Many people keep a weak knee after a stroke. They need a powered knee orthosis for the left leg, made to measure, that adds to their own effort in walking, climbing stairs, sitting down and rising. It gives about 30% of the knee's effort; the leg does the rest. Many wearers have one good hand, and must be able to fasten the brace and stop the drive with it. It is worn over trousers, indoors and out, in light rain.

If power fails, the knee must still straighten freely, but bend only slowly under load.

Each brace is fitted to a leg scan. A typical thigh is 155 mm across at 200 mm above the knee axis and 139 mm at 100 mm above. The calf is 104 mm across at 110 mm below the axis and 93 mm at 220 mm below. The waist is about 1.0 m round.

The maker is a small orthopaedic device firm with two fitters. Tooling for the whole product may cost €10,000.

| Target | Value |
|---|---|
| Volume | 150 a year |
| Heaviest wearer | 130 kg |
| Knee range, with fixed stops | 0 to 120° |
| Assisting torque over that range | 30 N m |
| Knee speed, unloaded | at least 300°/s |
| Bending without power, under 30 N m | at most 90°/s |
| Steady walking on one charge (6 J of help a stride, 0.9 strides/s) | 5 h |
| Battery, for air travel | at most 100 Wh |
| Total mass | 3.0 kg |
| Mass below the knee | at most 0.5 kg |
| Reach outward from the thigh's skin | at most 80 mm |
| Highest stiff part on the leg, above the knee axis | 320 mm |
| Anything worn at the waist (height × fore-aft × thickness) | 215 × 200 × 95 mm |
| Gap between closing parts behind the knee (ISO 13854) | 25 mm |
| Parts and assembly | at most €8,000 |

## Design

**What the knee asks for**

The hard case is 30 N m at any angle, with little mass on the leg. At the middle of the calf, 130 mm below the axis, 30 N m is 230 N on the leg. I take 530 N on the lower thigh strap, or 265 N at each end. Both loads come and go with every stride, so fatigue governs.

**Where the power sits**

A motor and reducer on the knee axis is the obvious layout. A flat 60 mm motor is 42 mm high, and a reducer with its bearing adds some 25 mm. The frame's back already stands 24 mm off the skin, which makes 91 mm against a limit of 80. It would also need a brake to hold the knee without power.

I put motor, pump, valves and battery at the waist and send oil to a cylinder on the outer thigh. Of the drive, the leg then carries little more than cylinder, crank and frame, and two small valves do the brake's work. The price is a sealed circuit and two hoses past the hip.

**Crank and cylinder**

The piston pulls a connecting rod on a crank of 16.5 mm radius. The crank stands 34° ahead of the thigh with the leg straight, so its lever is 8.8 mm there, 16.5 mm at 55° and 8.2 mm at 120°. The ends are nearly equal, and the longest lever falls midway through rising.

A 30 mm crank would let the pressure fall by nearly half. But the stroke grows from 28.6 to 52 mm, and the stack by about 34 mm. That takes the top from 286 to about 320 mm, which uses up the limit, and the crank's end would sweep 37 mm ahead of the knee axis instead of 24.

The bore is 22 mm with an 8 mm rod through both ends: π/4 × (22² − 8²) = 330 mm² on each side. At 10.6 MPa that is 3,500 N, and 3,500 × 8.8 mm = 31 N m straight. With a rod on one side only, each stroke would push 50 mm² × 28.6 mm = 1.4 ml in and out of a reservoir. Equal areas leave only leakage and heat to a 5 ml accumulator.

The cylinder's line lies 11 mm ahead of the knee axis. The rod then leans at most 5.5 mm in 60, and the crosshead's side force is about 320 N. On the axis it would be about 1,000 N. The crosshead is bronze and slides between two walls of the frame. At the flexion stop 30 N m takes 30 / 8.2 mm = 3,660 N on the connecting rod, and its 8 × 10 mm bushes bear 3,660 / 80 = 46 MPa.

The rod's pull lies between two bearings 27.8 mm apart. It puts about 2.0 kN on the 6903 ball bearing, whose static rating is about 2.5 kN, and 1.6 kN on the HK2012 needle bearing. The calf's tilt adds a pair of forces, one on each, so the ball bearing has little in hand. Its whole load at relief pressure must be worked out, and a larger bearing drawn if that passes the rating. The piston rod's stud is 4.7 mm at its relief: 3,960 / 17.3 = 228 MPa at relief pressure. Preload and the groove's notch come on top, so its fatigue life isn't shown and must be calculated before release.

**Pump, motor and valves**

A gear pump with two 17-tooth gears of module 0.8, 5 mm wide, moves 0.324 cm³ a turn. The motor's 0.68 N m gives 2π × 0.68 / 0.324 cm³ = 13.2 MPa, or 10.6 MPa at 80% efficiency. Its 6,000 rpm moves the piston at 98 mm/s, which is 340°/s at the longest lever, where the knee is slowest. The drive could give 58 N m at 55°, so the controller reads both pressures and stops at 30.

The motor is flat because it stands on the pump. One 80 mm long would bring the waist unit to about 232 mm against 215.

Without current a bypass valve opens and a stance valve shuts. The stance valve passes oil freely for straightening; bending oil must go through a 0.2 mm orifice. At 120° of flexion, 30 N m makes 11.1 MPa. With a flow coefficient of 0.7 the orifice passes 3.5 cm³/s, so the knee bends at 75°/s. That is the worst angle, since the lever is shortest there. Relief valves open at 12 MPa.

**Energy**

Eight cells of 3.45 Ah give 28.8 V × 3.45 = 99 Wh, just inside the air limit. Walking takes 6 J × 0.9 / 0.4 = 13.5 W, and electronics, valves and fan 3.5 W: 5.8 h. At 10 J a stride it falls to 3.8 h.

**Holding the leg**

Hand-laid carbon shells would be thinner and stiffer, but each wearer would need a form and a fitter's time at it. I sinter both shells in PA12 straight from the scan and pay in thickness. The thigh shell has two 3 mm skins with hoop ribs between, and swells from about 7 mm at the front edges to about 22 mm toward the rear. The calf shell is solid. Foam liners peel out to bare the screws.

The straps run through steel loops and press back on themselves, so one hand can pull them tight. The waist belt has a side-release buckle.

From crank to calf the torque goes through a 14 mm square, a lever, and a 20 × 8 mm bar. Two 5 mm dowels 23.5 mm apart join lever and bar: 30 N m / 23.5 mm = 1.3 kN each.

**Making 150 a year**

The six housing parts are sintered PA12 too, since moulds for them would eat the tooling budget. Sintering also gives their bosses, louvres and ribs without further tools. Frame, barrel, manifold and lever are milled from 7075; the mating seats of the frame, and those of the manifold, are each cut in one set-up. The barrel is honed, hard anodised and honed again. Pins and gears are case-hardened and ground. The pump's gears run in a separate ring, so that every face beside them is open to the grinder.

I buy the motor, valves, sensors, battery, bearings, seals, hoses, fan and switches.

**Lines and leads**

One 3 mm cable runs with the two hoses from waist to thigh, in a bow 60 mm longer than the straight way, for the hip's movement. No cable or hose crosses the knee: its angle is read from a magnet in the crankshaft, and both pressure sensors sit on the cylinder.

**Assembly and service**

The needle bearing is pressed into the frame, and the crank with its connecting rod is set in. The closed cylinder is let down into the guide, slid onto the rod's eye, doweled and screwed, and the wrist pin pressed in. The bearing cheek and knee board follow. The pump is run in on a rig, opened and flushed before its valves go in. Hoses are coupled with both housings open; then the circuit is evacuated, filled and bled at three screws. Covers, calf side and thigh shell come last. One screw frees the calf side from the shaft.

**Check against the brief**

- Torque: at least 30 N m calculated from 0 to 120°, with 80% efficiency assumed for the pump and friction in cylinder and crank left out; to be tested. The motor's 0.68 N m, at 15 A, would give only 28.6 N m at the stop. Where 15 A fall short, the controller lets it draw up to 17 A: 28.6 × 17 / 15 = 32.4 N m. Its heat is to be tested, and whether friction stays within the 8% that the relief valves leave above 11.1 MPa.
- Range: met; the crank meets metal faces at 0 and 120°. The controller must slow the knee before them.
- Speed: 340°/s calculated at 28.8 V; to be tested with real leakage. Below 28.8 × 300 / 340 = 25.4 V it would miss, so a faster winding may be needed.
- Bending without power: 75°/s calculated at the worst angle; to be tested.
- Straightening freely without power: to be tested for the drag of valves, screens and hoses.
- Running time: 5.8 h calculated; to be tested. Battery: met, 99 Wh.
- Total mass: missed. I estimate 3.54 kg before hoses and oil. Would the buyer accept that and what these add?
- Mass below the knee: about 0.44 kg estimated; to be weighed.
- Reach from the skin: met, 73 mm. Highest stiff part: met, 286 mm.
- Waist unit: met, 194 × 180 × 85 mm over button, hose ends, louvres and pads.
- Gap behind the knee: about 26 mm between the bare shells at 120°, but not shown with the liners, which reach 7 mm past each rim. It must be measured with them, and they must be trimmed if it is under 25 mm. A level upper rear edge on the calf shell would leave about 21 mm at the stop. I cut it down by 6.7 mm where the shells come closest, since the thigh shell's edge opposite holds the lower strap's rivets. Each millimetre opens the gap by 0.85 mm, and the calf shell's thicker wall takes 0.6 mm back: 21 + 6.7 × 0.85 − 0.6 = 26 mm.
- Heaviest wearer: to be tested. With 2 mm skins on the thigh and 1 mm less wall on the calf I estimate 12 to 14 MPa in the shells against a nylon fatigue limit of 15 to 20. At worst that leaves 7%, too little where a crack can mean a fall. The thigh shell bends most beside the module, where its wall is about 13 mm thick; there 3 mm skins bear (13³ − 7³) / (13³ − 9³) = 1.26 times as much. The calf shell gains least where it is thickest: (11.5 / 10.5)² = 1.2. That makes at most 14 / 1.2 = 11.7 MPa and leaves 22% away from holes, for about 90 g. Strap rivets pierce the wall beside the module: the stress at their holes is still to be calculated, and the lands thickened if it passes the limit.
- One-handed use, fit over trousers and rain: to be tested.
- Cost: not costed, nor is the tooling. Sintering without moulds, shells without layup and bought drive parts serve it.
- Volume: no process here needs more than 150 a year to pay. Whether two fitters can build that many isn't known until their hours are counted.

The weak spots are my own trades. Without the leg's support the thigh shell's inner wing may give about 12 mm, and its thick rear will be felt on a chair. Both stay open: the wing needs a sum with the leg in it, and the rear must be thinned if it presses in a seated trial. In 42CrMo4 the connecting rod would work close to its fatigue limit, and its break would let the knee fold. I make it of maraging steel, whose limit on smooth bars is about 40% higher. But its eyes have walls of only 2 mm, and a sum for their notch and press fit is still missing. Dirt on the seat of the stance valve, or of the relief valve on its hose side, would let the knee fold too, so the stance valve has a fine screen over each port and the relief valves have one over the inlet. Beyond these and the orifice's own screen the circuit has no filter, so it depends on clean filling. A burst of the hose to the cylinder's lower chamber would also drop the knee, as the stance valve sits at the waist. A hose-break valve at the cylinder isn't in the model yet and must be added.

**What holds up the release**

The release waits for the sums, changes and tests named above, for the costing and for the buyer's answer on mass: the model below is 0.54 kg too heavy, before hoses and oil.

design.py (build123d, millimetres) builds the pieces and their assembly, and ends with product, the parts list, where each made piece names the folder of its shop programs. Part 1 of 4:

FILE: design.py
"""Powered knee orthosis for a left leg: a hip unit pumps oil to a cylinder in a module on the thigh, which cranks the knee."""

import functools
import math

from build123d import *


# The thigh's pieces have the knee axis as Z (outward, from the chassis' back), X up the thigh and Y forward.
# The shank's pieces have the same axes with the leg straight. The hip unit has X outward, Y backward and Z up.

# Knee
KNEE_HEIGHT = 182  # above the calf shell's lower edge
KNEE_BENT = 38
FLEXION = 120
SHANK_MASS_AT = (-260, -14, -74)  # the centre of mass of the wearer's shank and foot

# Module cover. Rows: X, half width, back, outer face, chamfer across, chamfer down, slant of the row
COVER_WALL, COVER_EDGE, COVER_PLAY, BACK = 1.6, 3, 0.3, -2
COVER_ROWS = [
    (0, 26, BACK, 45, 9, 10, 0), (23, 26, BACK, 45, 9, 10, 0),  # round end
    (33, 31, BACK, 49, 11, 10, 0), (39, 31, BACK, 49, 11, 10, 0),  # bulge
    (61, 25, BACK, 37, 9, 7, 0), (109, 25, BACK, 37, 9, 7, 0.3),  # neck
    (110, 28, BACK, 42, 16, 9, 0.3), (118, 32, BACK, 47, 22, 11, 0.2), (143, 32, BACK, 47, 22, 11, 0),  # band
    (155, 30, BACK, 47, 20, 14, 0), (226, 30, BACK, 47, 20, 14, 0),  # body
    (238, 28, BACK, 46, 18, 19, 0), (260, 28, BACK, 45, 18, 19, 0), (280, 18, 14, 41, 7, 6, 0),  # head
]
NECK_ROW, STEP_INSIDE = 5, 2.5
PANEL_FOOT, PANEL_FOOT_Z = [(202, 13), (240, 23), (262, 19)], 39  # raised shield on the head: X, half width
PANEL_TOP, PANEL_TOP_Z = [(213, 8), (238, 13), (253, 12)], 49
COVER_SCREWS = [(86, -19), (103, 19), (234, 19)]
BACK_SCREW, SIDE_SCREW, SIDE_BOSS = (234, -19), (186, 25.5), 8  # no lug stands under the rear hose: there the back cover is screwed to the chassis (X, Y) and the cover to the barrel (X, Z)
LUG_R, LUG_H, INSERT_D, INSERT_L = 3.8, 6, 4, 4
CAP_FOOT, CAP_FRONT, CAP_REAR, CAP_LEDGE = 273, 6, 1, 16
HOSE_D, HOSE_Y, HOSE_Z, HOSE_GRIP = 11, 7.5, 29, 0.3  # HOSE_GRIP: by which the cap's halves squeeze each line
LEAD_D, LEAD_Z, TIE_X, TIE_ANGLE, TIE_HEAD = 3, 20.5, 221, 45, (5, 3.6, 4.7)  # sensor cable, tied to a hose end

# Crank, connecting rod and crosshead
AXIS_Y, AXIS_Z = 11, 22  # the cylinder's line
CRANK_R, CRANK_STRAIGHT, CONROD_L = 16.5, 34, 60  # CRANK_STRAIGHT: its angle from the thigh with the leg straight
PIN_D, PIN_TIP, PIN_PLAY = 8, 6, 0.04  # the pins are pressed in at head and tip, and run f7 in their bushes
HUB_R, EYE_R, EYE_X = 12, 7.5, 16  # the crank's webs: their flanks meet the stops, and stand proud of the connecting rod's eye
FORK_H, FORK_GAP, ROD_BUSH = 17, 10.4, (PIN_D, 10, 10)  # of crank and crosshead alike; bushes: bore, outside, length
CONROD_SHANK, CONROD_EYE, CONROD_BLEND = (-1.5, 4), 7, 15  # the shank is set forward, to clear the crank's waist with the knee fully bent
JOURNAL_D, BEARING_OD, BEARING_W, INNER_RING_D, OUTER_RING_D = 17, 30, 7, 21.2, 21.7  # outer bearing: 6903, sealed, with C3 play for the two press fits
NEEDLE_BORE, NEEDLE_OD, NEEDLE_W, NEEDLE_D, NEEDLES, NEEDLE_SUNK = 20, 26, 12, 2, 26, 0.2  # inner bearing, which takes the calf's tilting moment: HK2012, packed with grease
JOURNAL_FIT, SHOULDER_D, WAIST_D, LIP_D, NEEDLE_LIP = 0.01, 20, 12.5, 25, 20.6
CHEEK_Z, THRUST_RING, END_PLAY = 31, (NEEDLE_BORE, 28, 0.5), 0.05
JOURNAL_END, HOLDER_D, HOLDER_DEPTH = 37.5, 13, 5  # an aluminium holder keeps the journal's steel away from the magnet
MAGNET_D, MAGNET_H, MAGNET_TOP, GLUE_GAP = 6, 3, 39, 0.1
SQUARE, SQUARE_D, SQUARE_L, SQUARE_PLAY, AXLE_THREAD = 14, 19.4, 9.7, 0.02, 14
CROSSHEAD_W, CROSSHEAD_NOSE, CROSSHEAD_TAIL, CROSSHEAD_FORK, GUIDE_PLAY = 16, 7, 19, 8, 0.05
STOP_R, STOP_TAIL = 15.5, 225  # the stops' inner radius; the angle at which the flexion stop ends
FLANK = math.degrees(math.asin((HUB_R - EYE_R) / EYE_X))
EASE = 0.5  # the lead-in chamfer on what goes into a fork, guide or square

# Chassis and cheek
CHASSIS_R, CHASSIS_END, CHASSIS_CORNER, BASE_T, RIB_Z, CORNER_R = 22.5, 260, 5, 8, 29, 6.5
POST_X, RIB_Y, RIB_END, WALL_X, GUIDE_MOUTH = (24, 48), -3.5, 127.5, (37, 96), (58, 94)
HORN_X, HORN_Y, HORN_Z = (105.5, 112, 118), (-0.8, 6.5), (36, 44)  # the rib ends in a horn between sensor and rod: where it begins, its slope's foot and top; its sides; its nose
HORN_BLEND, BAY_R, TIE_AT, LUG_L, LUG_W = 9, 4.25, (2.8, 40), 10, 11  # the nose is screwed to a lug on the barrel (Y, Z), so that the cylinder's force passes half above the rod and half below it
LEAD_LUG_X, LEAD_LUG, LEAD_LUG_Z, LEAD_EYE = 78, (7, 2.5), 34, 3.3  # the sensor cable is tied behind this lug on the rib, out of the crosshead's way: its length and thickness, top and hole
LEAD_TIED = (RIB_Y - LEAD_D / 2, LEAD_LUG_Z - LEAD_D / 2)  # the cable's Y and Z there
WINDOWS = [(102, -10, 48, 10), (90, 9.5, 24, 10), (118, 12, 22, 9.5), (170, 9, 56, 17), (170, -22, 52, 16), (226, 0, 36, 26)]  # X, Y, length, width; the barrel bridges the two under it
POCKETS, WINDOW_R = [((39.5, 0, 41, 37), 5), ((36, -11, 16, 15), 15)], 4.5  # in the back, under the guide and the post: as the windows, and depth
CHEEK_T, CHEEK_CHAMFER, CHEEK_CORNER = 8, 4, 8
CHEEK_SCREWS, CHEEK_DOWELS = [(30, -3.5), (38, -13)], [(28.5, -17), (42, -3)]
KNEE_BOARD_X, KNEE_BOARD_W, KNEE_BOARD_T, KNEE_PLUGS = (-8, 42), 26, 1, (7, -2, -9)
KNEE_BOARD_SCREWS, KNEE_BOARD_REST, BOARD_PAD_D, BOARD_PAD_H = [(20, 9.5), (20, -9.5)], (39, 9), 5.5, 0.5

# Cylinder
BORE, ROD_D, ROD_PLAY = 22, 8, 0.05
BARREL_X, BARREL_L, BARREL_Y, BARREL_H, BARREL_CHAMFER, BARREL_STEP = 132, 72, (-24.5, 25), 28, 5, (-14, 13)  # the step: its wall's Y and its height
MOUNT_Y, BARREL_SCREWS, BARREL_DOWELS = -6.5, (8, 36, 66), (17, 52)  # from the barrel's lower end
GALLERIES, GALLERY_D = [(-7.5, 30), (-18, 14.5)], 4  # Y and Z of the ways to the lower and the upper chamber, a spanner's width apart
GLAND_HEAD_D, GLAND_HEAD, GLAND_THREAD_D, GLAND_THREAD, GLAND_PILOT, GLAND_NOSE, GLAND_L = 27, 3, 24, 8, 11, 18, 13
MOUTH, GLAND_RING, RING_MOUTH = (23, 15), (22.2, 0, 2.15), (24.6, 2.2)  # the bore's wider ends, into which the cross ways open; the O-ring's groove and counterbore: diameter, (start,) length
ROD_SEAL, WIPER, GLAND_BORE = (12.9, 2.8, 2.2), (11, -2, 2), 8.2  # grooves: diameter, start, width
GLAND_BUSH = (ROD_D, 14, 8)  # guides the rod, and closes the seal's open groove
SEAL_SQUEEZE = 0.4
SPANNER_PCD, SPANNER_HOLE = 19, 2.5
PISTON_L, PISTON_D, PISTON_SEAL, GUIDE_RING = 14, 21.7, (17.1, 2.8, 2.2), (19, 7, 4)
ROD_L, TAIL_L, STUD_D, ROD_STUDS, STUD_RELIEF = 85.5, 48, 6, (9.5, 7.5), (4.7, 1.85)  # between the rod's shoulders, which set the stroke midway between the glands
TAIL_BORE = (5, 42)  # the tail rod bears no load, and is drilled out
SPIGOT_L, SEAT_RING = 4, (STUD_D, 12, 1.2)  # the ground rod enters the piston so far; the hard ring between its other shoulder and the crosshead
PORT_D, PORT_PITCH, PORT_L, FITTING_AF = 8, 1, 7, 11  # M8 x 1 for hoses, sensors and valves
HOSE_END_L, HOSE_END_HEX, SENSOR_D, SENSOR_L, SENSOR_HEX = 23, 10, 8, 18, 8  # the hexagons stand above the gland's head

# Knee lever and output bar
LEVER_Z, LEVER_T, LEVER_W, LEVER_HUB, LEVER_L = -16, 13, 26, 15, 48
BAR_W, BAR_T, BAR_X, BAR_CORNER, BAR_PLAY = 20, 8, (-15, -146), 4, 0.1  # 8 thick for the twist of a one-sided brace
LEVER_SCREW, LEVER_DOWELS, LEVER_DOWEL = -32.5, (-20, -43.5), (5, 12)  # the dowels are tight in lever and bar, and bear the knee's torque
BAR_SCREWS, BAR_SEAT = (-74, -104, -134), 3.5
AXLE_CAP_D, AXLE_CAP_T, AXLE_CAP_CHAMFER, AXLE_CAP_SUNK = 22, 4, 1, 3
CHANNEL_END, CHANNEL_W, CHANNEL_Z, CHANNEL_SLOPE, CHANNEL_BLEND = -152, 25, -3, 4, 3
COLLAR_END, COLLAR_GROW, COLLAR_DROP = -60, 3, 3  # the shoulder on both flanks of the channel's mouth

# Shells on the scanned leg. Cones: a point of the axis, radius at the liner's middle, taper, lean inward, lean backward
THIGH = ((150, 16, -97), 75.5, 4.5, 4.5, 2.5)  # inside the liner the leg is 157 across at the upper strap and 139 at the lower
CALF = ((-130, -7, -75), 53, 3, 3, 3)  # 104 across at the strap and 93 at the lower rim
LINER_T, LINER_MARGIN = 4, 7
# Rims: degrees from the outer side toward the back, height along the cone, corner radius. Behind the knee they stay 25 apart (ISO 13854), even on its stop
THIGH_RIM = [(-23, -42, 60), (3, -103, 12), (21, -98, 14), (29, -80, 20), (30, -34, 40), (72, 8, 50), (116, 5, 50), (150, -32, 40), (155, -76, 10), (184, -76, 14), (184, 91, 14),
             (120, 92, 150), (55, 88, 100), (20, 112, 30), (0, 118, 20), (-20, 100, 14)]
CALF_RIM = [(-34, -85, 24), (15, -89, 100), (65, -93, 100), (105, -91, 100), (140, -84, 30), (148, 45, 16), (60, 42, 100), (22, 38, 15), (4, 83, 8), (-32, 82, 10)]
THIGH_WALL, CALF_WALL = (4, 22, -2, 85, 145), (3.5, 9, 3, 20, 100)
SKIN, POST_WALL, RIB_PITCH, RIB_T, ESCAPE_D = 3, 2, 18, 1.2, 5  # the calf shell is solid; the thigh shell is two skins with hoop ribs between them
ROOM_AT, ROOM_SPAN, ESCAPES = 9, (-14, 190), (-8, 177)  # the height of one room and the angles that it spans; the powder leaves under the liner by the two front edges, where the wall is hardly bent
PADS, PAD_R, PAD_DEPTH, ANCHOR_Y = (70, 252), 9.5, 40, 9  # where the module sits on the thigh shell
ANCHOR_R, ANCHOR_T, ANCHOR_Z = 6, 2, -6
BUTTON_AT, BUTTON_D, BUTTON_STEM, BUTTON_GRIP = (-15, 91), 12, 5, 7  # holds the liner's top corner

# Straps: a point of the axis, inner radius, lean inward, lean backward
STRAP_W, STRAP_T, STRAP_LAP = 35, 2, 0.1
STRAPS = {"upper": ((215, -1, -101), 95, 4.5, -8), "lower": ((99, 4.5, -92), 86, 4.5, -3.5), "calf": ((-108, -9, -77), 53.5, 0, 0)}
CALF_WRAP, CALF_SWELL, CALF_EDGES, EDGE_R = 62, (7, 25, 61), ((149, 62.5), (-34, 64)), 3  # the calf strap lies on the shin and on the shell: its radius there; the swell's offset, its angle and radius; each edge's angle and reach
STRAP_START, KEEPER_END, LAND = 26, {"upper": -200, "lower": -200, "calf": -180}, 7  # degrees, as the rims
LOOPS = {"upper": -150, "lower": -144, "calf": -148}
STRAP_RIVETS = {"upper": (19, -191), "lower": (16, -191), "calf": (-250,)}
RIVET_ROWS = {"upper": (-8.5, 8.5), "lower": (-8.5, 8.5), "calf": (0,)}  # across the webbing; the calf strap is a closed ring, which its rivet only keeps in place
STRAP_ENDS = {"upper": -46, "lower": -30, "calf": -73}
TAB_L, TAB_W, TAB_T = 34, 31, 1.2
LOOP_WIRE, LOOP_SPAN, LOOP_W = 4, 13, 42  # between the wires' middles
RIVET_D, RIVET_HOLE, RIVET_HEAD, RIVET_WASHER = 5, 5.2, 8.75, (5.3, 15, 1)  # the washer is ISO 7093
RIVET_SEATS = {"upper": 6, "lower": 6, "calf": 2}  # in the shell

# Pump and valve block, from the pump ring's top face
HIP = (0, -44, KNEE_HEIGHT + 605)
BLOCK_X, BLOCK_Y, BLOCK_H, BLOCK_STEP = 40, (-30, 22), 53, (-9, -30)  # the step, under which the leads pass: its wall's X and its roof's Z
BLOCK_POCKETS = {"+X": (11, [(14, -36, 30, 12), (-28, -30.5, 19, 23)]), "-Y": (8, [(0, -6, 54, 20)])}  # where no way runs: depth, and sizes as the chassis' windows
RING_Y, PUMP_COVER_Y, PUMP_COVER_T = 50, 44, 17
MODULE, TEETH, GEAR_W, BACKLASH, GEAR_PLAY = 0.8, 17, 5, 0.06, 0.008  # GEAR_PLAY: at each face; ring and gears are each ground flat to size
GEAR_X, GEAR_TIP = MODULE * TEETH / 2, MODULE * (TEETH + 2) - 0.1  # the tips are ground
GEAR_POCKET, GEAR_FILLET = GEAR_TIP + 0.06, 0.5
RELIEF_W, RELIEF_DEPTH, RELIEF_LAND = 2.5, 1, 2.1  # grooves that let the oil out of the closing mesh; the land between them is just under a base pitch
SHAFT_D, SHAFT_PLAY, SHAFT_IN, SHAFT_TOP, SHAFT_FLAT, FLAT_L = 6, 0.03, 6.1, 28, 0.5, 8
PUMP_BUSH, BUSH_SEAT, BUSH_SINK = (SHAFT_D, 8, 6), 6.6, 8.4
DRAIN_D, DRAIN_Z, WEEP_D = 2.5, 7.5, 1.5
LINE_Y, STANCE_Y, KIDNEY_W, WAY_D = 8, -19, 6, 3  # STANCE_Y: the line that bears the wearer's weight, beyond the stance valve
VALVE_Z, TANK_X, SOLENOID_Z, ORIFICE_Z = -23, 11, -41, -31.5
VALVE_THREAD, VALVE_ROOM, VALVE_NOSE = 6, 13, (5, 18)
SOLENOID_D, SOLENOID_NOSE, BYPASS_REACH, STANCE_REACH = 10, 6, (19, 24.5), (15, 19.5)  # reach of the valve's room and of its nose
PLUG_D, PLUG_L, ORIFICE_D, ORIFICE_IN = 4, 4, 0.2, 14
PUMP_RING, RING_CORD, RING_GROOVE = 32, 1.5, (2, 1.15)
PUMP_SCREWS = [(x, y) for x in (-15, 15) for y in (-17, 17)]
PUMP_DOWELS = [(17, -11), (-17, 11)]
FOOT_SCREWS, FILL_AT, PUMP_BLEED = [(12, 17), (12, -25), (-5, -5.5)], (TANK_X, -5.5), (9, 4.5)  # the bleed screw's Y and Z, at the circuit's highest point
SEAL_OD, SEAL_W, SEAL_SEAT, CIRCLIP_GROOVE = 16, 7, 9.3, (16.8, 1.1)  # the groove is DIN 472's
BRACKET_T, BRACKET_W, BRACKET_H, BRACKET_PLAY, BRACKET_SCREWS = 2.5, 44, 47, 0.1, [(-7, 10), (7, 10)]  # its legs stand on the pump ring
BRACKET_WINDOW = (26, 22)  # in each leg: height, diameter
STAY_X, STAY_W, STAY_FOOT, STAY_SCREWS = -24.5, 37, 27, [(-12.5, 33), (12.5, 33)]  # the bracket's third flange, which stays the motor to the case's back: its face, width and lower edge; Y and Z
MOTOR_D, MOTOR_H, MOTOR_BASE, MOTOR_PILOT, MOTOR_PCD, MOTOR_SHAFT = 60, 42, 9, 20, 30, (8, 15)
COUPLING_D, COUPLING_Z, COUPLING_L, COUPLING_SCREW = 16, 19, 22, 4.5
CLIP_AT, CLIP_T, CLIP_W, CLIP_REACH = (-14, -38), 1.2, 10, 9.5  # the screw of the knee cable's P-clip, and the cable's distance from it
ACCUMULATOR, COIL = (20, 48), (20, 27)  # diameter, length

# Hip case
CASE_WALL, CASE_X, CASE_Y, CASE_Z, CASE_CORNER = 1.8, (-32, 24, 44), (-84, 88), (-58, 100), 12
LID_CHAMFER, LID_SEAT, CASE_BOSS, CASE_BOSS_IN = 10, 4, 8, 9
CASE_SCREWS = [(y, z) for y in (CASE_Y[0] + CASE_BOSS_IN, CASE_Y[1] - CASE_BOSS_IN) for z in (CASE_Z[0] + CASE_BOSS_IN, CASE_Z[1] - CASE_BOSS_IN)]
BACK_RIB_Y, BACK_RIB_H, LID_RIBS, LID_RIB_H = -31, 8, (-19, 19), 6  # ribs behind the motor's stay, and on the lid at both sides of the rotor
GASKET_T, GASKET_GAP = 1.5, 1  # along the top and the sides; the floor's seam is left to drain
BATTERY, BATTERY_AT, BATTERY_PAD, CRADLE_PLAY, CRADLE_H = (56, 50, 70), (60, 29), (40, 56, 3), 0.3, 20
BOARD_T, BOARD_AT, BOARD_X, STANDOFF = 1.6, (-57, 25), -23, 25
DRIVE_BOARD, CONTROL_BOARD = (-23, -56, 23, 56), (-23, -44, 9, 44)  # corners; the control board leaves all the drive board's sockets uncovered
STANDOFFS, DRIVE_SCREWS = [(u, v) for u in (-19, 5) for v in (-40, 40)], [(19, -28), (19, 28)]
DRIVE_PLUGS = {"battery": (16.5, 47), "motor": (15.5, 0), "switch": (-15, 51), "stop": (-3, 51), "charge": (-17, -51), "ribbon": (0, -51), "bypass": (18, -36), "stance": (18, -44), "fan": (18, -51.5)}
CONTROL_PLUGS = {"ribbon": (-7, -32), "encoder": (5, 24), "knee": (5, -20)}
LAMP_AT, PIPE_D, PIPE_L, PIPE_HEAD = (6, 4), 3, 37, 4  # status lamp on the control board, and its light pipe
STOP_AT, SWITCH_AT, JACK_AT, GUARD = (-4, -52), (-4, 56), (12, -30), (24, 21, 7)  # two ribs keep a brushing arm off the rocker: length, distance, height
SWITCH_HOLE = (19.2, 13)  # the usual cut-out of a 21 x 15 rocker
GROMMET_AT, GROMMET_HOLE, GROMMET_OD, GROMMET_T, GROMMET_F = (CASE_X[1], CLIP_AT[0] - CLIP_REACH), 5, 8, 1.5, 1.5  # in the parting of case and lid
SHELF, SHELF_Z, PAD_SQUEEZE = (21, 50, 1.5), 90.5, 1
FAN_AT, FAN_S, FAN_T, FAN_PITCH, FAN_HOLE, FAN_BORE, FAN_HUB, PLENUM = (-14.5, -28), 30, 10, 24, 3.2, 27.6, 16, 4
LOUVRE_T, LOUVRE_W, LOUVRE_PITCH, INLET, OUTLET, OUTLET_AT = 4, 2.2, 5, (22, 4), (40, 5), (-4, 68)  # louvres: length, count
HIP_PAD, HIP_PAD_Z = (140, 22, 8), (-35, 87.5)  # keep the case off the wearer, below the belt and above its loops
BELT_W, BELT_T, BELT_Z, BELT_LOOPS, BELT_INSERT, WAIST, WAIST_R = 50, 1.2, 45, (-35, 35), (5, 6), (330, 250), 80
BUCKLE_W, BUCKLE_H, BUCKLE_L, BUCKLE_SOCKET, BUCKLE_SLOT, BUCKLE_BAR, BUCKLE_WALL, BUCKLE_MOUTH = 57, 10, 78, 51, 4.6, 5, 1.8, 9

# ISO metric threads and heads
PITCH = {2.5: 0.45, 3: 0.5, 4: 0.7, 5: 0.8, 6: 1}
CLEARANCE = {2.5: 2.7, 3: 3.4, 4: 4.5, 5: 5.5, 6: 6.6}
CAP_HEAD = {3: (5.5, 2.5), 4: (7, 3)}  # diameter, key
BUTTON_HEAD = {2.5: (4.7, 1.5, 1.5), 3: (5.7, 1.65, 2), 4: (7.6, 2.2, 2.5), 5: (9.5, 2.75, 3)}  # diameter, height, key
SUNK_HEAD, SUNK_KEY = 2.24, {3: 2, 4: 2.5, 5: 3, 6: 4}
DRILL_POINT, LEAD_IN = 140, 60  # included angles; the lead-in is for seals
PRESS, SLIP = -0.02, 0.03  # on reamed and bored holes

UP = (Align.CENTER, Align.CENTER, Align.MIN)
DOWN = (Align.CENTER, Align.CENTER, Align.MAX)


# Holes are lists of cuts (kind, diameter, depth[, pitch]) that the shop's programs follow

def drilled(d, depth):
    return [("drill", d, depth)]


def tapped(d, depth, pitch=None):
    pitch = pitch or PITCH[d]
    return [("drill", round(d - pitch, 2), round(depth + 2.5 * pitch, 1)), ("sink", d + 0.4, 0), ("tap", d, depth, pitch)]


def reamed(d, depth):
    return [("drill", round(d - 0.2, 1), depth + 1), ("sink", round(d + 0.6, 1), 0), ("ream", d, depth)]


def countersunk(d, depth):
    return [("drill", CLEARANCE[d], depth), ("sink", round(SUNK_HEAD * d, 2), 0)]


def seated(d, depth):
    """A bored seat with a flat floor and a lead-in."""
    return [("seat", d, depth), ("sink", round(d + 0.8, 1), 0)]


def hole(at, along, cuts):
    with BuildPart() as room:
        with BuildSketch(Plane.XZ):
            for kind, d, depth, *_ in cuts:
                r = d / 2
                if kind == "sink":
                    Polygon((0, 0), (r, 0), (0, r), align=None)
                else:
                    point = r / math.tan(math.radians({"drill": DRILL_POINT, "lead": LEAD_IN}.get(kind, 180) / 2))
                    Polygon((0, 0), (r, 0), (r, depth), (0, depth + point), align=None)
        revolve(axis=Axis.Z)
    return room.part.moved(Plane(at, z_dir=along).location)


def rooms(holes):
    return [hole(*h) for h in holes]


def polar(r, angle):
    return r * math.cos(math.radians(angle)), r * math.sin(math.radians(angle))


def rounded(corners):
    """A flat face from corners (x, y, radius)."""
    edges, ends = [], []
    for before, (x, y, r), after in zip(corners[-1:] + corners, corners, corners[1:] + corners[:1]):
        p = Vector(x, y)
        a, b = (Vector(*before[:2]) - p).normalized(), (Vector(*after[:2]) - p).normalized()
        half = math.radians(a.get_angle(b)) / 2
        ends.append((p + a * (r / math.tan(half)), p + b * (r / math.tan(half))))
        if r:
            edges.append(Edge.make_three_point_arc(ends[-1][0], p + (a + b).normalized() * (r / math.sin(half) - r), ends[-1][1]))
    edges += [Edge.make_line(p[1], q[0]) for p, q in zip(ends, ends[1:] + ends[:1]) if (p[1] - q[0]).length > 1e-6]
    face = Face(Wire(edges))
    return face if face.normal_at().Z > 0 else -face


def half_section(points):
    """The section (radius, z) of a turned piece."""
    return Face(Wire.make_polygon([(r, 0, z) for r, z in points]))


def groove(outside, d, start, width):
    return half_section([(d / 2, start), (outside / 2, start), (outside / 2, start + width), (d / 2, start + width)])


# Module cover

def cover_section(x, half, back, face, across, down, slant):
    flat = rounded([(-half, back, 0), (half, back, 0), (half, face - down, COVER_EDGE), (half - across, face, COVER_EDGE), (across - half, face, COVER_EDGE), (-half, face - down, COVER_EDGE)])
    plane = Plane((x + slant * COVER_ROWS[NECK_ROW][3], 0, 0), x_dir=(0, 1, 0), z_dir=(1, 0, slant))
    return flat.moved(plane.location)


def room_rows(inset):
    return [(x + STEP_INSIDE * (k == NECK_ROW), half - inset, BACK - 3, face - inset, across - 0.55 * inset, down - 0.55 * inset, slant)
            for k, (x, half, _, face, across, down, slant) in enumerate(COVER_ROWS) if k != NECK_ROW + 1]


@functools.cache
def module_body(inset):
    """The module's skin or, with an inset, the room in it, which is open at the back and runs on past the top."""
    rows = COVER_ROWS
    if inset:
        rows = room_rows(inset)
        rows.append((rows[-1][0] + CAP_FRONT + 2, *rows[-1][1:]))
    rows = [(x, half, back * math.hypot(1, slant), face * math.hypot(1, slant), across, down * math.hypot(1, slant), slant) for x, half, back, face, across, down, slant in rows]
    sections = [cover_section(*row) for row in rows]
    with BuildPart() as body:
        loft(sections, ruled=True)
        revolve(sections[0].split(Plane.XZ, Keep.BOTTOM), Axis.Z, 180)
    return body.part


def back_slab(low, high):
    """What lies between two heights above the module's back, which rises under the head."""
    (knee_x, *_), (top_x, _, top_z, *_) = COVER_ROWS[-2:]
    line = [(-40, BACK), (knee_x, BACK), (top_x, top_z)]
    with BuildPart() as slab:
        with BuildSketch(Plane.XZ):
            Polygon(*[(x, z + low) for x, z in line], *[(x, z + high) for x, z in line[::-1]], align=None)
        extrude(amount=40, both=True)
    return slab.part


def shield(rows, z):
    return Face(Wire.make_polygon([(x, y, z) for x, y in rows] + [(x, -y, z) for x, y in rows[::-1]]))


def cover_half(x):
    return next(row[1] for row in COVER_ROWS if row[0] > x)


def make_module_cover():
    with BuildPart() as cover:
        add(module_body(0))
        loft([shield(PANEL_FOOT, PANEL_FOOT_Z), shield(PANEL_TOP, PANEL_TOP_Z)], ruled=True)
        add(module_body(COVER_WALL), mode=Mode.SUBTRACT)
        for x, y in COVER_SCREWS:  # lugs that stand on the chassis
            wall = cover_half(x) - COVER_WALL / 2
            with BuildSketch(Plane.XY.offset(BASE_T)):
                with Locations((x, y)):
                    Circle(LUG_R)
                with Locations((x, (y + math.copysign(wall, y)) / 2)):
                    Rectangle(2 * LUG_R, wall - abs(y))
            extrude(amount=LUG_H)
            with Locations((x, y, BASE_T)):
                Cylinder(INSERT_D / 2, LUG_H, align=UP, mode=Mode.SUBTRACT)
        x, z = SIDE_SCREW
        with Locations(Location((x, BARREL_STEP[0], z), (90, 0, 0))):  # boss that bears on the barrel
            Cylinder(SIDE_BOSS / 2, cover_half(x) + BARREL_STEP[0] - COVER_WALL / 2, align=UP)
        add(hole((x, -cover_half(x), z), (0, 1, 0), countersunk(3, cover_half(x))), mode=Mode.SUBTRACT)
        with Locations((CAP_FOOT - COVER_PLAY, 0, HOSE_Z + HOSE_D / 2 + 1.5)):  # ledge under the cap
            Box(COVER_WALL, 16, 5.5, align=(Align.MAX, Align.CENTER, Align.MIN))
    return cover.part


def pad_outline(x, r):
    return rounded([(x - r, -ANCHOR_Y - r, r), (x + r, -ANCHOR_Y - r, r), (x + r, ANCHOR_Y + r, r), (x - r, ANCHOR_Y + r, r)])


def make_back_cover():
    side = [(x + slant * (COVER_ROWS[NECK_ROW][3] - BACK + 1), half) for x, half, *_, slant in room_rows(COVER_WALL + COVER_PLAY)]
    with BuildPart() as back:
        with BuildSketch(Plane.XY.offset(BACK)):
            Polygon(*[(x, -y) for x, y in side], *side[::-1], align=None)
            Circle(side[0][1])
        extrude(amount=20)
        add(back_slab(0, -BACK), mode=Mode.INTERSECT)
        with Locations((CAP_FOOT - COVER_PLAY, 0, CAP_LEDGE)):  # ledge under the cap's saddle
            Box(COVER_WALL, 24, 7, align=(Align.MAX, Align.CENTER, Align.MAX))
        Cylinder(NEEDLE_BORE / 2 + 0.5, 10, mode=Mode.SUBTRACT)
        for x in PADS:
            extrude(pad_outline(x, PAD_R + COVER_PLAY), amount=10, both=True, mode=Mode.SUBTRACT)
        add(rooms([((x, y, BACK), (0, 0, 1), countersunk(3, 4)) for x, y in (*COVER_SCREWS, BACK_SCREW)]), mode=Mode.SUBTRACT)
    return back.part


def make_top_cap(half_kept):
    """The cap is parted along the hoses, whose crimped ends would not pass a hole."""
    top, half, back, *_ = COVER_ROWS[-1]
    with BuildPart() as cap:
        add(module_body(COVER_WALL + COVER_PLAY))  # the foot widens downward, so that the cover traps it
        split(bisect_by=Plane.YZ.offset(CAP_FOOT))
        add(back_slab(-20, COVER_PLAY - BACK), mode=Mode.SUBTRACT)
        with Locations((top, 0, back - BACK + COVER_PLAY)):
            Box(30, 60, 30, align=(Align.MIN, Align.CENTER, Align.MAX), mode=Mode.SUBTRACT)
        split(bisect_by=Plane((top + (CAP_FRONT + CAP_REAR) / 2, 0, 0), z_dir=(2 * (COVER_WALL - half), CAP_FRONT - CAP_REAR, 0)))
        with BuildSketch(Plane.YZ.offset(top)):
            with Locations((HOSE_Y, HOSE_Z), (-HOSE_Y, HOSE_Z)):
                Circle((HOSE_D - HOSE_GRIP) / 2)
            with Locations((0, (LEAD_Z + HOSE_Z) / 2 - 1)):
                SlotCenterToCenter(HOSE_Z - LEAD_Z - 2, LEAD_D - HOSE_GRIP, rotation=90)
            with Locations((0, HOSE_Z)):
                Rectangle(HOSE_Y, 3, align=(Align.CENTER, Align.MAX))
        extrude(amount=20, both=True, mode=Mode.SUBTRACT)
        split(bisect_by=Plane.XY.offset(HOSE_Z), keep=half_kept)
    return cap.part


# Chassis and knee bearing

GUIDE_Y = (AXIS_Y - CROSSHEAD_W / 2 - GUIDE_PLAY, AXIS_Y + CROSSHEAD_W / 2 + GUIDE_PLAY)
WEB_Z = (AXIS_Z - FORK_H / 2, AXIS_Z + FORK_H / 2)
BOSS_Z = WEB_Z[0] - THRUST_RING[2] - END_PLAY
CHASSIS_BACK_HOLES = (
    [((x, y, 0), (0, 0, 1), tapped(5, BASE_T + 2)) for x in PADS for y in (-ANCHOR_Y, ANCHOR_Y)]
    + [((BARREL_X + x, MOUNT_Y, 0), (0, 0, 1), countersunk(5, BASE_T + 1)) for x in BARREL_SCREWS]
    + [((x, y, 0), (0, 0, 1), drilled(CLEARANCE[3], BASE_T + 1)) for x, y in COVER_SCREWS]
    + [((*BACK_SCREW, 0), (0, 0, 1), tapped(3, BASE_T + 1))])
CHASSIS_TOP_HOLES = (
    [((0, 0, BOSS_Z), (0, 0, -1), seated(NEEDLE_OD + PRESS, NEEDLE_W + NEEDLE_SUNK))]
    + [((x, y, CHEEK_Z), (0, 0, -1), tapped(5, 10)) for x, y in CHEEK_SCREWS]
    + [((x, y, CHEEK_Z), (0, 0, -1), reamed(4 + PRESS, 8.5)) for x, y in CHEEK_DOWELS]
    + [((BARREL_X + x, MOUNT_Y, BASE_T), (0, 0, -1), reamed(4 + SLIP, BASE_T + 0.5)) for x in BARREL_DOWELS])
HORN_HOLE = [((BARREL_X, *TIE_AT), (-1, 0, 0), tapped(4, 11.2))]
LEAD_LUG_HOLE = [((LEAD_LUG_X, RIB_Y, LEAD_LUG_Z - LEAD_D), (0, 1, 0), drilled(LEAD_EYE, LEAD_LUG[1] + 0.5))]


def round_ended(end, corner):
    r = CHASSIS_R
    return rounded([(-r, -r, r), (end, -r, corner), (end, r, corner), (-r, r, r)])


def flank_point(bent, side, r):
    """Where a flank of the crank lies at a radius from the axis, with the knee so far bent."""
    return polar(r, CRANK_STRAIGHT + bent + side * (90 - FLANK - math.degrees(math.acos(HUB_R / r))))


def flexion_stop():
    corners = [flank_point(FLEXION, 1, 12), flank_point(FLEXION, 1, 40), polar(40, STOP_TAIL), polar(12, STOP_TAIL)]
    with BuildSketch() as block:
        Circle(CHASSIS_R)
        Circle(STOP_R, mode=Mode.SUBTRACT)
        Polygon(*corners, align=None, mode=Mode.INTERSECT)
    return block.face()


def chassis_levels():
    """The chassis' raised outlines, each with the height of its top."""
    r, (x0, x1), (rear, front) = CHASSIS_R, POST_X, GUIDE_Y
    (start, _, _), (back, side) = HORN_X, HORN_Y
    horn = [(start, RIB_Y, 0), (BARREL_X - SENSOR_HEX - 1, back, 0), (BARREL_X, back, 0), (BARREL_X, side, 0), (start + 1, side, 0)]
    rib_side = [(x1, -r, 0), (x1, RIB_Y, CORNER_R), *horn, (start - 2.5, rear, CORNER_R)]
    tip = flank_point(0, -1, math.hypot(HUB_R, EYE_X * math.cos(math.radians(FLANK))))
    extension_stop = [(WALL_X[0], rear, 0), (x0 + 4, tip[1], CORNER_R), (*tip, 0), (*flank_point(0, -1, STOP_R), 0)]
    boss_corner = (x0, rear + (tip[1] - rear) * (WALL_X[0] - x0) / (WALL_X[0] - x0 - 4), CORNER_R)
    return [
        (rounded([(-r, -r, r), (x1, -r, 0), (x1, rear, 0), (WALL_X[0], rear, 0), boss_corner, (x0, r, 0), (-r, r, r)]), BOSS_Z),
        (rounded([(x0, -r, 0), *rib_side, *extension_stop]), RIB_Z),
        (rounded([(WALL_X[0], front, 1), (WALL_X[1], front, 1), (WALL_X[1], r, 0), (WALL_X[0], r, 0)]), RIB_Z),
        (rounded([(x0, -r, 0), (x1, -r, 0), (x1, rear, 0), *extension_stop]), CHEEK_Z),
        (flexion_stop(), CHEEK_Z),
        (rounded(horn), HORN_Z[1]),
        (rounded([(LEAD_LUG_X + u * LEAD_LUG[0] / 2, RIB_Y + v * LEAD_LUG[1], 1) for u, v in ((-1, 0), (1, 0), (1, 1), (-1, 1))]), LEAD_LUG_Z),
    ]


def horn_cuts():
    """Seen from the side: the slope under the cover's step, and the bay for the gland's head."""
    (start, foot, top), (nose, high), over = HORN_X, HORN_Z, 6
    slope = rounded([(start - over, RIB_Z, 0), (foot, RIB_Z, HORN_BLEND), (top + (top - foot) * over / (high - RIB_Z), high + over, 0), (start - over, high + over, 0)])
    bay = rounded([(RIB_END, BASE_T, BAY_R), (BARREL_X + over, BASE_T, 0), (BARREL_X + over, nose, 0), (RIB_END, nose, BAY_R)])
    return [face.moved(Plane.XZ.location) for face in (slope, bay)]


def window(x, y, length, width):
    return rounded([(x + u * length / 2, y + v * width / 2, WINDOW_R) for u, v in ((-1, -1), (1, -1), (1, 1), (-1, 1))])


def guide_mouth(grow):
    """The top of the guide, where the crosshead is let in."""
    with BuildSketch() as mouth:
        with Locations((sum(GUIDE_MOUTH) / 2, AXIS_Y)):
            SlotCenterToCenter(GUIDE_MOUTH[1] - GUIDE_MOUTH[0], GUIDE_Y[1] - GUIDE_Y[0] + 2 * grow)
    return mouth.face().moved(Pos(0, 0, RIB_Z + grow - EASE))


def make_chassis():
    with BuildPart() as chassis:
        extrude(round_ended(CHASSIS_END, CHASSIS_CORNER), amount=BASE_T)
        for outline, top in chassis_levels():
            extrude(outline, amount=top)
        extrude(horn_cuts(), amount=CHASSIS_R, both=True, mode=Mode.SUBTRACT)
        extrude(guide_mouth(-EASE), amount=3 * EASE, taper=-45, mode=Mode.SUBTRACT)
        for size in WINDOWS:
            extrude(window(*size), amount=BASE_T, mode=Mode.SUBTRACT)
        for size, depth in POCKETS:
            extrude(window(*size), amount=depth, mode=Mode.SUBTRACT)
        Cylinder(NEEDLE_LIP / 2, BOSS_Z, align=UP, mode=Mode.SUBTRACT)
        add(rooms(CHASSIS_BACK_HOLES + CHASSIS_TOP_HOLES + HORN_HOLE + LEAD_LUG_HOLE), mode=Mode.SUBTRACT)
    return chassis.part


CHEEK_UNDER_HOLES = (
    [((0, 0, 0), (0, 0, 1), seated(BEARING_OD + PRESS, BEARING_W))]
    + [((x, y, 0), (0, 0, 1), reamed(4 + SLIP, 4.5)) for x, y in CHEEK_DOWELS])
CHEEK_TOP_HOLES = (
    [((x, y, CHEEK_T), (0, 0, -1), countersunk(5, CHEEK_T + 0.5)) for x, y in CHEEK_SCREWS]
    + [((x, y, CHEEK_T + BOARD_PAD_H), (0, 0, -1), tapped(2.5, 5.5)) for x, y in KNEE_BOARD_SCREWS])


def make_cheek():
    with BuildPart() as cheek:
        extrude(round_ended(POST_X[1], CHEEK_CORNER), amount=CHEEK_T)
        chamfer(cheek.edges().group_by(Axis.Z)[-1], CHEEK_CHAMFER)
        with Locations(*[(x, y, CHEEK_T) for x, y in (*KNEE_BOARD_SCREWS, KNEE_BOARD_REST)]):
            Cylinder(BOARD_PAD_D / 2, BOARD_PAD_H, align=UP)
        Cylinder(LIP_D / 2, CHEEK_T, align=UP, mode=Mode.SUBTRACT)
        add(rooms(CHEEK_UNDER_HOLES + CHEEK_TOP_HOLES), mode=Mode.SUBTRACT)
    return cheek.part


# Crank drive

SQUARE_Z = (LEVER_Z + LEVER_T - SQUARE_L, LEVER_Z + LEVER_T)
EAR = (FORK_H - FORK_GAP) / 2
PIN_HOLE = reamed(PIN_D, EAR + 1) + reamed(PIN_TIP, FORK_H + 0.5)[::2]
CRANK_PIN_HOLE = [((CRANK_R, 0, WEB_Z[1]), (0, 0, -1), PIN_HOLE)]
AXLE_HOLE = [((0, 0, SQUARE_Z[0]), (0, 0, 1), tapped(6, AXLE_THREAD))]


def web_outline():
    hub, eye = Vector(polar(HUB_R, 90 - FLANK)), Vector(polar(EYE_R, 90 - FLANK)) + Vector(EYE_X, 0)
    with BuildSketch() as web:
        with BuildLine():
            Line(hub, eye)
            ThreePointArc(eye, (EYE_X + EYE_R, 0), (eye.X, -eye.Y))
            Line((eye.X, -eye.Y), (hub.X, -hub.Y))
            ThreePointArc((hub.X, -hub.Y), (-HUB_R, 0), hub)
        make_face()
    return web.face()


def crank_square():
    side = SQUARE - SQUARE_PLAY
    with BuildSketch() as square:
        Rectangle(side, side, rotation=-CRANK_STRAIGHT)
    return square.face().moved(Pos(0, 0, SQUARE_Z[0]))


def make_crankshaft():
    n, j, s, q = (NEEDLE_BORE - JOURNAL_FIT) / 2, (JOURNAL_D + JOURNAL_FIT) / 2, SHOULDER_D / 2, SQUARE_D / 2
    with BuildPart() as crank:
        extrude(crank_square(), amount=SQUARE_L)
        chamfer(crank.edges().group_by(Axis.Z)[0], EASE)
        revolve(half_section([(0, SQUARE_Z[0]), (q - EASE, SQUARE_Z[0]), (q, SQUARE_Z[0] + EASE), (q, SQUARE_Z[1]), (0, SQUARE_Z[1])]), Axis.Z, mode=Mode.INTERSECT)
        revolve(half_section([(0, SQUARE_Z[1]), (q, SQUARE_Z[1]), (n, SQUARE_Z[1] + 1), (n, WEB_Z[0]), (s, WEB_Z[1]), (s, CHEEK_Z), (j, CHEEK_Z),
                              (j, JOURNAL_END - EASE), (j - EASE, JOURNAL_END), (0, JOURNAL_END)]), Axis.Z)
        extrude(web_outline().moved(Pos(0, 0, WEB_Z[0])), amount=FORK_H, dir=(0, 0, 1))
        revolve(groove(60, WAIST_D, AXIS_Z - FORK_GAP / 2, FORK_GAP), Axis.Z, mode=Mode.SUBTRACT)
        with Locations((0, 0, JOURNAL_END)):
            Cylinder(HOLDER_D / 2, HOLDER_DEPTH, align=DOWN, mode=Mode.SUBTRACT)
        add(rooms(CRANK_PIN_HOLE + AXLE_HOLE), mode=Mode.SUBTRACT)
    return crank.part


HOLDER_H = MAGNET_TOP - JOURNAL_END + HOLDER_DEPTH


def make_magnet_holder():
    with BuildPart() as holder:
        Cylinder((HOLDER_D - GLUE_GAP) / 2, HOLDER_H, align=UP)
        chamfer(holder.edges().group_by(Axis.Z)[0], EASE)
        Cylinder((MAGNET_D + GLUE_GAP) / 2, HOLDER_H, align=UP, mode=Mode.SUBTRACT)
        Cylinder((MAGNET_D + GLUE_GAP) / 2, HOLDER_H - MAGNET_H, align=UP)
    return holder.part


def pivot_pin_outside():
    """From the tip to the head; the shoulder behind the tip stops on the fork's far ear."""
    tip, run, head = (PIN_TIP - PRESS) / 2, (PIN_D - PIN_PLAY) / 2, (PIN_D - PRESS) / 2
    return [(tip - 0.3, 0), (tip, 0.3), (tip, EAR), (run - 0.3, EAR), (run, EAR + 0.8), (run, FORK_H - EAR), (head, FORK_H - EAR + 0.3), (head, FORK_H)]


def make_pivot_pin():
    with BuildPart() as pin:
        revolve(half_section([(0, 0), *pivot_pin_outside(), (0, FORK_H)]), Axis.Z)
    return pin.part


CONROD_T = ROD_BUSH[2]
CONROD_HOLES = [((x, 0, CONROD_T), (0, 0, -1), reamed(ROD_BUSH[1], CONROD_T + 0.5)) for x in (0, CONROD_L)]


def conrod_outline():
    rear, front = CONROD_SHANK
    with BuildSketch() as rod:
        with Locations((0, 0), (CONROD_L, 0)):
            Circle(CONROD_EYE)
        with Locations((0, rear)):
            Rectangle(CONROD_L, front - rear, align=Align.MIN)
        fillet(rod.vertices().filter_by(lambda v: round(v.Y, 2) in CONROD_SHANK), CONROD_BLEND)
    return rod.face()


def make_connecting_rod():
    with BuildPart() as rod:
        extrude(conrod_outline(), amount=CONROD_T)
        chamfer(rod.edges().filter_by(Plane.XY), EASE)
        add(rooms(CONROD_HOLES), mode=Mode.SUBTRACT)
    return rod.part


CROSSHEAD_PIN_HOLE = [((0, 0, FORK_H / 2), (0, 0, -1), PIN_HOLE)]
CROSSHEAD_ROD_HOLE = [((CROSSHEAD_TAIL, 0, 0), (-1, 0, 0), tapped(STUD_D, CROSSHEAD_TAIL - CROSSHEAD_FORK + 2))]


def crosshead_section():
    w, h = CROSSHEAD_W / 2, FORK_H / 2
    return rounded([(-w, -h, 1), (w, -h, 1), (w, h, 1), (-w, h, 1)])


def make_crosshead():
    with BuildPart() as crosshead:
        extrude(crosshead_section().moved(Plane.YZ.offset(-CROSSHEAD_NOSE).location), amount=CROSSHEAD_NOSE + CROSSHEAD_TAIL)
        with Locations((CROSSHEAD_FORK, 0, 0)):
            Box(30, 30, FORK_GAP, align=(Align.MAX, Align.CENTER, Align.CENTER), mode=Mode.SUBTRACT)
        add(rooms(CROSSHEAD_PIN_HOLE + CROSSHEAD_ROD_HOLE), mode=Mode.SUBTRACT)
    return crosshead.part


# Cylinder; the barrel's origin lies on the chassis under its lower end

PORT = tapped(PORT_D, PORT_L + 0.5, PORT_PITCH)
BORE_Z = AXIS_Z - BASE_T
GLAND_SEAT = [("seat", *MOUTH), ("seat", *RING_MOUTH), ("sink", RING_MOUTH[0] + 0.6, 0), ("lead", *MOUTH), ("tap", GLAND_THREAD_D, GLAND_THREAD + 0.3, 1)]
BLEEDS = [(x, y, z) for x, y, (_, z) in zip((GLAND_L, BARREL_L - GLAND_L), (BARREL_STEP[0], BARREL_Y[0]), GALLERIES)]
BARREL_END_HOLES = [
    [((x, AXIS_Y, BORE_Z), (way, 0, 0), GLAND_SEAT)] + [((x, y, z - BASE_T), (way, 0, 0), PORT + drilled(GALLERY_D, BARREL_L / 2 + 0.5)) for y, z in GALLERIES]
    for x, way in ((0, 1), (BARREL_L, -1))]
BARREL_CROSS_HOLES = (
    [((x, y, z - BASE_T), (0, 1, 0), tapped(4, 7.5) + drilled(3.3, AXIS_Y - 6 - y)) for x, y, z in BLEEDS]
    + [((SIDE_SCREW[0] - BARREL_X, BARREL_STEP[0], SIDE_SCREW[1] - BASE_T), (0, 1, 0), tapped(3, 5))])
BARREL_FOOT_HOLES = [((x, MOUNT_Y, 0), (0, 0, 1), tapped(5, 9.5)) for x in BARREL_SCREWS] + [((x, MOUNT_Y, 0), (0, 0, 1), reamed(4 + PRESS, 6)) for x in BARREL_DOWELS]

LUG_HOLE = [((0, TIE_AT[0], TIE_AT[1] - BASE_T), (1, 0, 0), drilled(CLEARANCE[4], LUG_L + 0.5))]


def lug_outline():
    rear, front = TIE_AT[0] - LUG_W / 2, TIE_AT[0] + LUG_W / 2
    return rounded([(0, rear, 0), (LUG_L, rear, 1), (LUG_L, front, 1), (0, front, 0)])


def barrel_section():
    (rear, front), (wall, step), h, c = BARREL_Y, BARREL_STEP, BARREL_H, BARREL_CHAMFER
    return rounded([(rear, 0, 0), (front, 0, 0), (front, h - c, 0), (front - c, h, 0), (wall, h, 0), (wall, step, 0), (rear, step, 0)])


def make_cylinder_barrel():
    """The piston's seal meets no hole: the cross ways open into the wider ends, ahead of the lead-in to the honed bore."""
    with BuildPart() as barrel:
        extrude(barrel_section().moved(Plane.YZ.location), amount=BARREL_L)
        extrude(lug_outline(), amount=HORN_Z[1] - BASE_T)
        with Locations(Location((0, AXIS_Y, BORE_Z), (0, 90, 0))):
            Cylinder(BORE / 2, BARREL_L, align=UP, mode=Mode.SUBTRACT)
        for holes in (*BARREL_END_HOLES, BARREL_CROSS_HOLES, BARREL_FOOT_HOLES, LUG_HOLE):
            add(rooms(holes), mode=Mode.SUBTRACT)
    return barrel.part


GLAND_SPANNER_HOLES = [((*polar(SPANNER_PCD / 2, angle), -GLAND_HEAD), (0, 0, 1), drilled(SPANNER_HOLE, 2.5)) for angle in (0, 90, 180, 270)]


def gland_outside():
    head, thread, pilot, nose = GLAND_HEAD_D / 2, GLAND_THREAD_D / 2, (MOUTH[0] - ROD_PLAY) / 2, GLAND_NOSE / 2
    return [(head - 0.5, -GLAND_HEAD), (head, 0.5 - GLAND_HEAD), (head, 0), (thread, 0), (thread, GLAND_THREAD - thread + pilot), (pilot, GLAND_THREAD), (pilot, GLAND_PILOT - 0.3),
            (pilot - 0.3, GLAND_PILOT), (nose, GLAND_PILOT), (nose, GLAND_L - 0.3), (nose - 0.3, GLAND_L)]

def gland_inside():
    """From the nose: the bush's seat, and the rod seal's groove, which is open toward it."""
    seat, (d, start, width) = GLAND_BUSH[1] / 2, ROD_SEAL
    return [(seat + 0.4, GLAND_L), (seat, GLAND_L - 0.4), (seat, start + width), (d / 2 + 0.15, start + width), (d / 2, start + width - 0.4), (d / 2, start), (GLAND_BORE / 2, start)]


def make_gland():
    r = GLAND_BORE / 2
    with BuildPart() as gland:
        revolve(half_section([(r, 0.3 - GLAND_HEAD), (r + 0.3, -GLAND_HEAD), *gland_outside(), *gland_inside()]), Axis.Z)
        revolve([groove(30, *GLAND_RING), groove(1, *WIPER)], Axis.Z, mode=Mode.SUBTRACT)
        add(rooms(GLAND_SPANNER_HOLES), mode=Mode.SUBTRACT)
    return gland.part


ROD_R = (ROD_D - ROD_PLAY) / 2
PISTON_HOLE = [("drill", 5, SPIGOT_L + ROD_STUDS[1] + 3), ("seat", 2 * ROD_R + 0.02, SPIGOT_L), ("sink", ROD_D + 0.6, 0), ("tap", STUD_D, SPIGOT_L + ROD_STUDS[1] + 1.5, 1)]


def piston_outside():
    r, end = PISTON_D / 2, PISTON_L + TAIL_L
    return [(r - 0.5, 0), (r, 0.5), (r, PISTON_L - 0.5), (r - 0.5, PISTON_L), (ROD_R + 0.4, PISTON_L), (ROD_R, PISTON_L + 0.4), (ROD_R, end - 1.5), (ROD_R - 0.5, end)]


def make_piston():
    """In one with the tail rod. The piston rod is centred by its own ground diameter and seats on the spigot's floor."""
    with BuildPart() as piston:
        revolve(half_section([(0, 0), *piston_outside(), (0, PISTON_L + TAIL_L)]), Axis.Z)
        revolve([groove(30, *PISTON_SEAL), groove(30, *GUIDE_RING)], Axis.Z, mode=Mode.SUBTRACT)
        add(rooms([((0, 0, 0), (0, 0, 1), PISTON_HOLE), ((0, 0, PISTON_L + TAIL_L), (0, 0, -1), drilled(*TAIL_BORE))]), mode=Mode.SUBTRACT)
    return piston.part


def stud_profile(length, lead_in):
    """A rod's end from its shoulder outward; lead_in: across and along."""
    s = STUD_D / 2
    return [(ROD_R, -lead_in[1]), (ROD_R - lead_in[0], 0), (s, 0), (s, length - 0.7), (s - 0.7, length)]


ROD_LEAD_INS = ((0.3, 0.9), (0.1, 0.3))  # for the gland's seals, and for the spigot


def make_piston_rod():
    """No hole or flat breaks its sealing face: it is held in a soft split clamp while piston and crosshead are screwed on."""
    lower, upper = map(stud_profile, ROD_STUDS, ROD_LEAD_INS)
    with BuildPart() as rod:
        revolve(half_section([(0, -ROD_STUDS[0]), *[(r, -z) for r, z in lower[::-1]], *[(r, ROD_L + z) for r, z in upper], (0, ROD_L + ROD_STUDS[1])]), Axis.Z)
        revolve([groove(10, STUD_RELIEF[0], z, STUD_RELIEF[1]) for z in (-STUD_RELIEF[1], ROD_L)], Axis.Z, mode=Mode.SUBTRACT)
    return rod.part


# Knee lever and output bar

LEVER_HOLES = ([((LEVER_SCREW, 0, LEVER_T), (0, 0, -1), countersunk(6, LEVER_T - BAR_T + 1))]
               + [((x, 0, LEVER_T), (0, 0, -1), reamed(LEVER_DOWEL[0] + PRESS, LEVER_T - BAR_T + 0.5)) for x in LEVER_DOWELS])


def lever_outline():
    with BuildSketch() as lever:
        Circle(LEVER_HUB)
        Rectangle(LEVER_L, LEVER_W, align=(Align.MAX, Align.CENTER))
        fillet(lever.vertices().filter_by(lambda v: -LEVER_HUB < v.X < -1), 10)
    return lever.face()


def bar_outline(play=0, end=BAR_X[1]):
    w, top = BAR_W / 2 + play, BAR_X[0]
    return rounded([(end - play, -w, BAR_CORNER), (top + play, -w, BAR_CORNER), (top + play, w, BAR_CORNER), (end - play, w, BAR_CORNER)])


def make_knee_lever():
    with BuildPart() as lever:
        extrude(lever_outline(), amount=LEVER_T)
        extrude(bar_outline(BAR_PLAY), amount=BAR_T, mode=Mode.SUBTRACT)
        Box(SQUARE, SQUARE, LEVER_T, align=UP, mode=Mode.SUBTRACT)
        Cylinder(AXLE_CAP_D / 2 + 0.25, AXLE_CAP_SUNK, align=UP, mode=Mode.SUBTRACT)
        add(rooms(LEVER_HOLES), mode=Mode.SUBTRACT)
    return lever.part


BAR_HOLES = ([((x, 0, BAR_T), (0, 0, -1), tapped(d, BAR_T + 2 * PITCH[d])) for d, places in ((6, [LEVER_SCREW]), (4, BAR_SCREWS)) for x in places]
             + [((x, 0, BAR_T), (0, 0, -1), reamed(LEVER_DOWEL[0] + PRESS, BAR_T + 0.5)) for x in LEVER_DOWELS])


def make_output_bar():
    with BuildPart() as bar:
        extrude(bar_outline(), amount=BAR_T)
        add(rooms(BAR_HOLES), mode=Mode.SUBTRACT)
    return bar.part


def make_axle_cap():
    with BuildPart() as cap:
        Cylinder(AXLE_CAP_D / 2, AXLE_CAP_T, align=UP)
        chamfer(cap.edges().group_by(Axis.Z)[-1], AXLE_CAP_CHAMFER)
        add(hole((0, 0, AXLE_CAP_T), (0, 0, -1), countersunk(6, AXLE_CAP_T)), mode=Mode.SUBTRACT)
    return cap.part


# Shells, liners and straps

def leg_plane(centre, lean_in, lean_back):
    """X outward, Y backward, Z up the leg."""
    up = Vector(1, -math.tan(math.radians(lean_back)), -math.tan(math.radians(lean_in))).normalized()
    return Plane(centre, x_dir=Vector(0, 0, 1) - up * up.Z, z_dir=up)


class Cone:
    """A length of the leg and the shell's wall on it. Outlines on it are drawn unrolled, as its liner is cut."""

    def __init__(self, centre, radius, taper, lean_in, lean_back, swell):
        self.plane, self.swell = leg_plane(centre, lean_in, lean_back), swell
        self.sin, self.cos = math.sin(math.radians(taper)), math.cos(math.radians(taper))
        self.apex = radius / self.sin

    def unrolled(self, angle, height):
        s, turn = self.apex + height / self.cos, math.radians(angle) * self.sin
        return s * math.sin(turn), s * math.cos(turn) - self.apex

    def rolled(self, u, v, out):
        s, angle = math.hypot(u, v + self.apex), math.degrees(math.atan2(u, v + self.apex)) / self.sin
        return self.plane.from_local_coords((*polar(s * self.sin + out * self.cos, angle), (s - self.apex) * self.cos - out * self.sin))

    def point(self, angle, height, out):
        return self.rolled(*self.unrolled(angle, height), out)

    def upright(self, angle, height, out):
        """A plane there, with its Z square to the wall."""
        return Plane(self.point(angle, height, out), z_dir=self.point(angle, height, 1) - self.point(angle, height, 0))

    def outside(self, angle, height):
        """How far the shell's outer face lies from the liner's middle."""
        thin, thick, gain, at, reach = self.swell
        return SHELL_IN + thin + (thick - thin + gain * height / 100) * math.cos(math.pi / 2 * min(1, abs(angle - at) / reach)) ** 2

    def outline(self, rim, margin=0):
        face = rounded([(*self.unrolled(angle, height), r) for angle, height, r in rim])
        return Face(face.outer_wire().offset_2d(margin)) if margin else face

    def wall(self, inner, outer):
        """The cone between two distances from the liner's middle, left open at the front."""
        corners = [self.point(-70, height, out) for height, out in ((-135, inner), (-135, outer), (135, outer), (135, inner))]
        return Solid.revolve(Face(Wire.make_polygon(corners)), 310, Axis(self.plane.origin, self.plane.z_dir))

    def swollen(self, inner, under, heights=(-130, 130), start=-60, end=230):
        """What lies outside a distance from the liner's middle and a depth under the outer face."""
        steps, sections = math.ceil((end - start) / 8) + 1, []
        angles = [start + (end - start) * k / steps for k in range(steps + 1)]
        for height in heights:
            def at(angle, out):
                return self.plane.from_local_coords((*polar(self.sin * (self.apex + height / self.cos) + out / self.cos, angle), height))

            inside, face = Edge.make_three_point_arc(*[at(angle, inner) for angle in (start, (start + end) / 2, end)]), Edge.make_spline([at(angle, self.outside(angle, height) - under) for angle in angles])
            sections.append(Wire([inside, Edge.make_line(inside @ 1, face @ 1), face, Edge.make_line(face @ 0, inside @ 0)]))
        return Solid.make_loft(sections, ruled=True)

    def patch(self, rim, margin, inner, outer):
        """The cone within the rim, cut square to the surface."""
        runs = [[edge @ (k / 8) for k in range(9)] for edge in self.outline(rim, margin).outer_wire().order_edges()]
        edge = Shell([Face.make_surface_from_curves(*[Edge.make_spline([self.rolled(p.X, p.Y, out) for p in run], parameters=list(range(9))) for out in (inner - 2, outer + 2)]) for run in runs])
        return min(Compound(self.wall(inner, outer).split(edge, Keep.ALL)).solids(), key=lambda piece: piece.distance_to(self.point(80, 30, (inner + outer) / 2)))

    def shell(self, rim):
        return self.patch(rim, 0, SHELL_IN, 1.5 * self.swell[1] + SHELL_IN) & self.swollen(0, 0)

    def hollows(self, rim, posts):
        """The rooms between the hoop ribs, which pass round the posts that stay full, and their escape holes."""
        within, half, found = self.patch(rim, -SKIN, 0, 1.5 * self.swell[1]), (RIB_PITCH - RIB_T) / 2, []
        for height in range(ROOM_AT - 6 * RIB_PITCH, ROOM_AT + 7 * RIB_PITCH, RIB_PITCH):
            channel = self.swollen(SHELL_IN + SKIN, SKIN, (height - half, height + half), *ROOM_SPAN) & within
            for room in channel.cut(*posts).solids() if channel else ():
                floors = [self.upright(angle, height, SHELL_IN + SKIN + 0.5) for angle in ESCAPES]
                holes = [Solid.make_cylinder(ESCAPE_D / 2, 2 * SKIN, floor.reverse()) for floor in floors
                         if all(room.is_inside(floor.from_local_coords(polar(ESCAPE_D / 2 + 0.3, turn))) for turn in range(0, 360, 45))]
                found += [room, *holes] if holes else []
        return found


SHELL_IN = LINER_T / 2
thigh, calf = Cone(*THIGH, THIGH_WALL), Cone(*CALF, CALF_WALL)


def strap_plane(name):
    centre, _, lean_in, lean_back = STRAPS[name]
    return leg_plane(centre, lean_in, lean_back)


def land_radius(name):
    """Of a strap's inner face, where it is riveted."""
    return CALF_WRAP if name == "calf" else STRAPS[name][1]
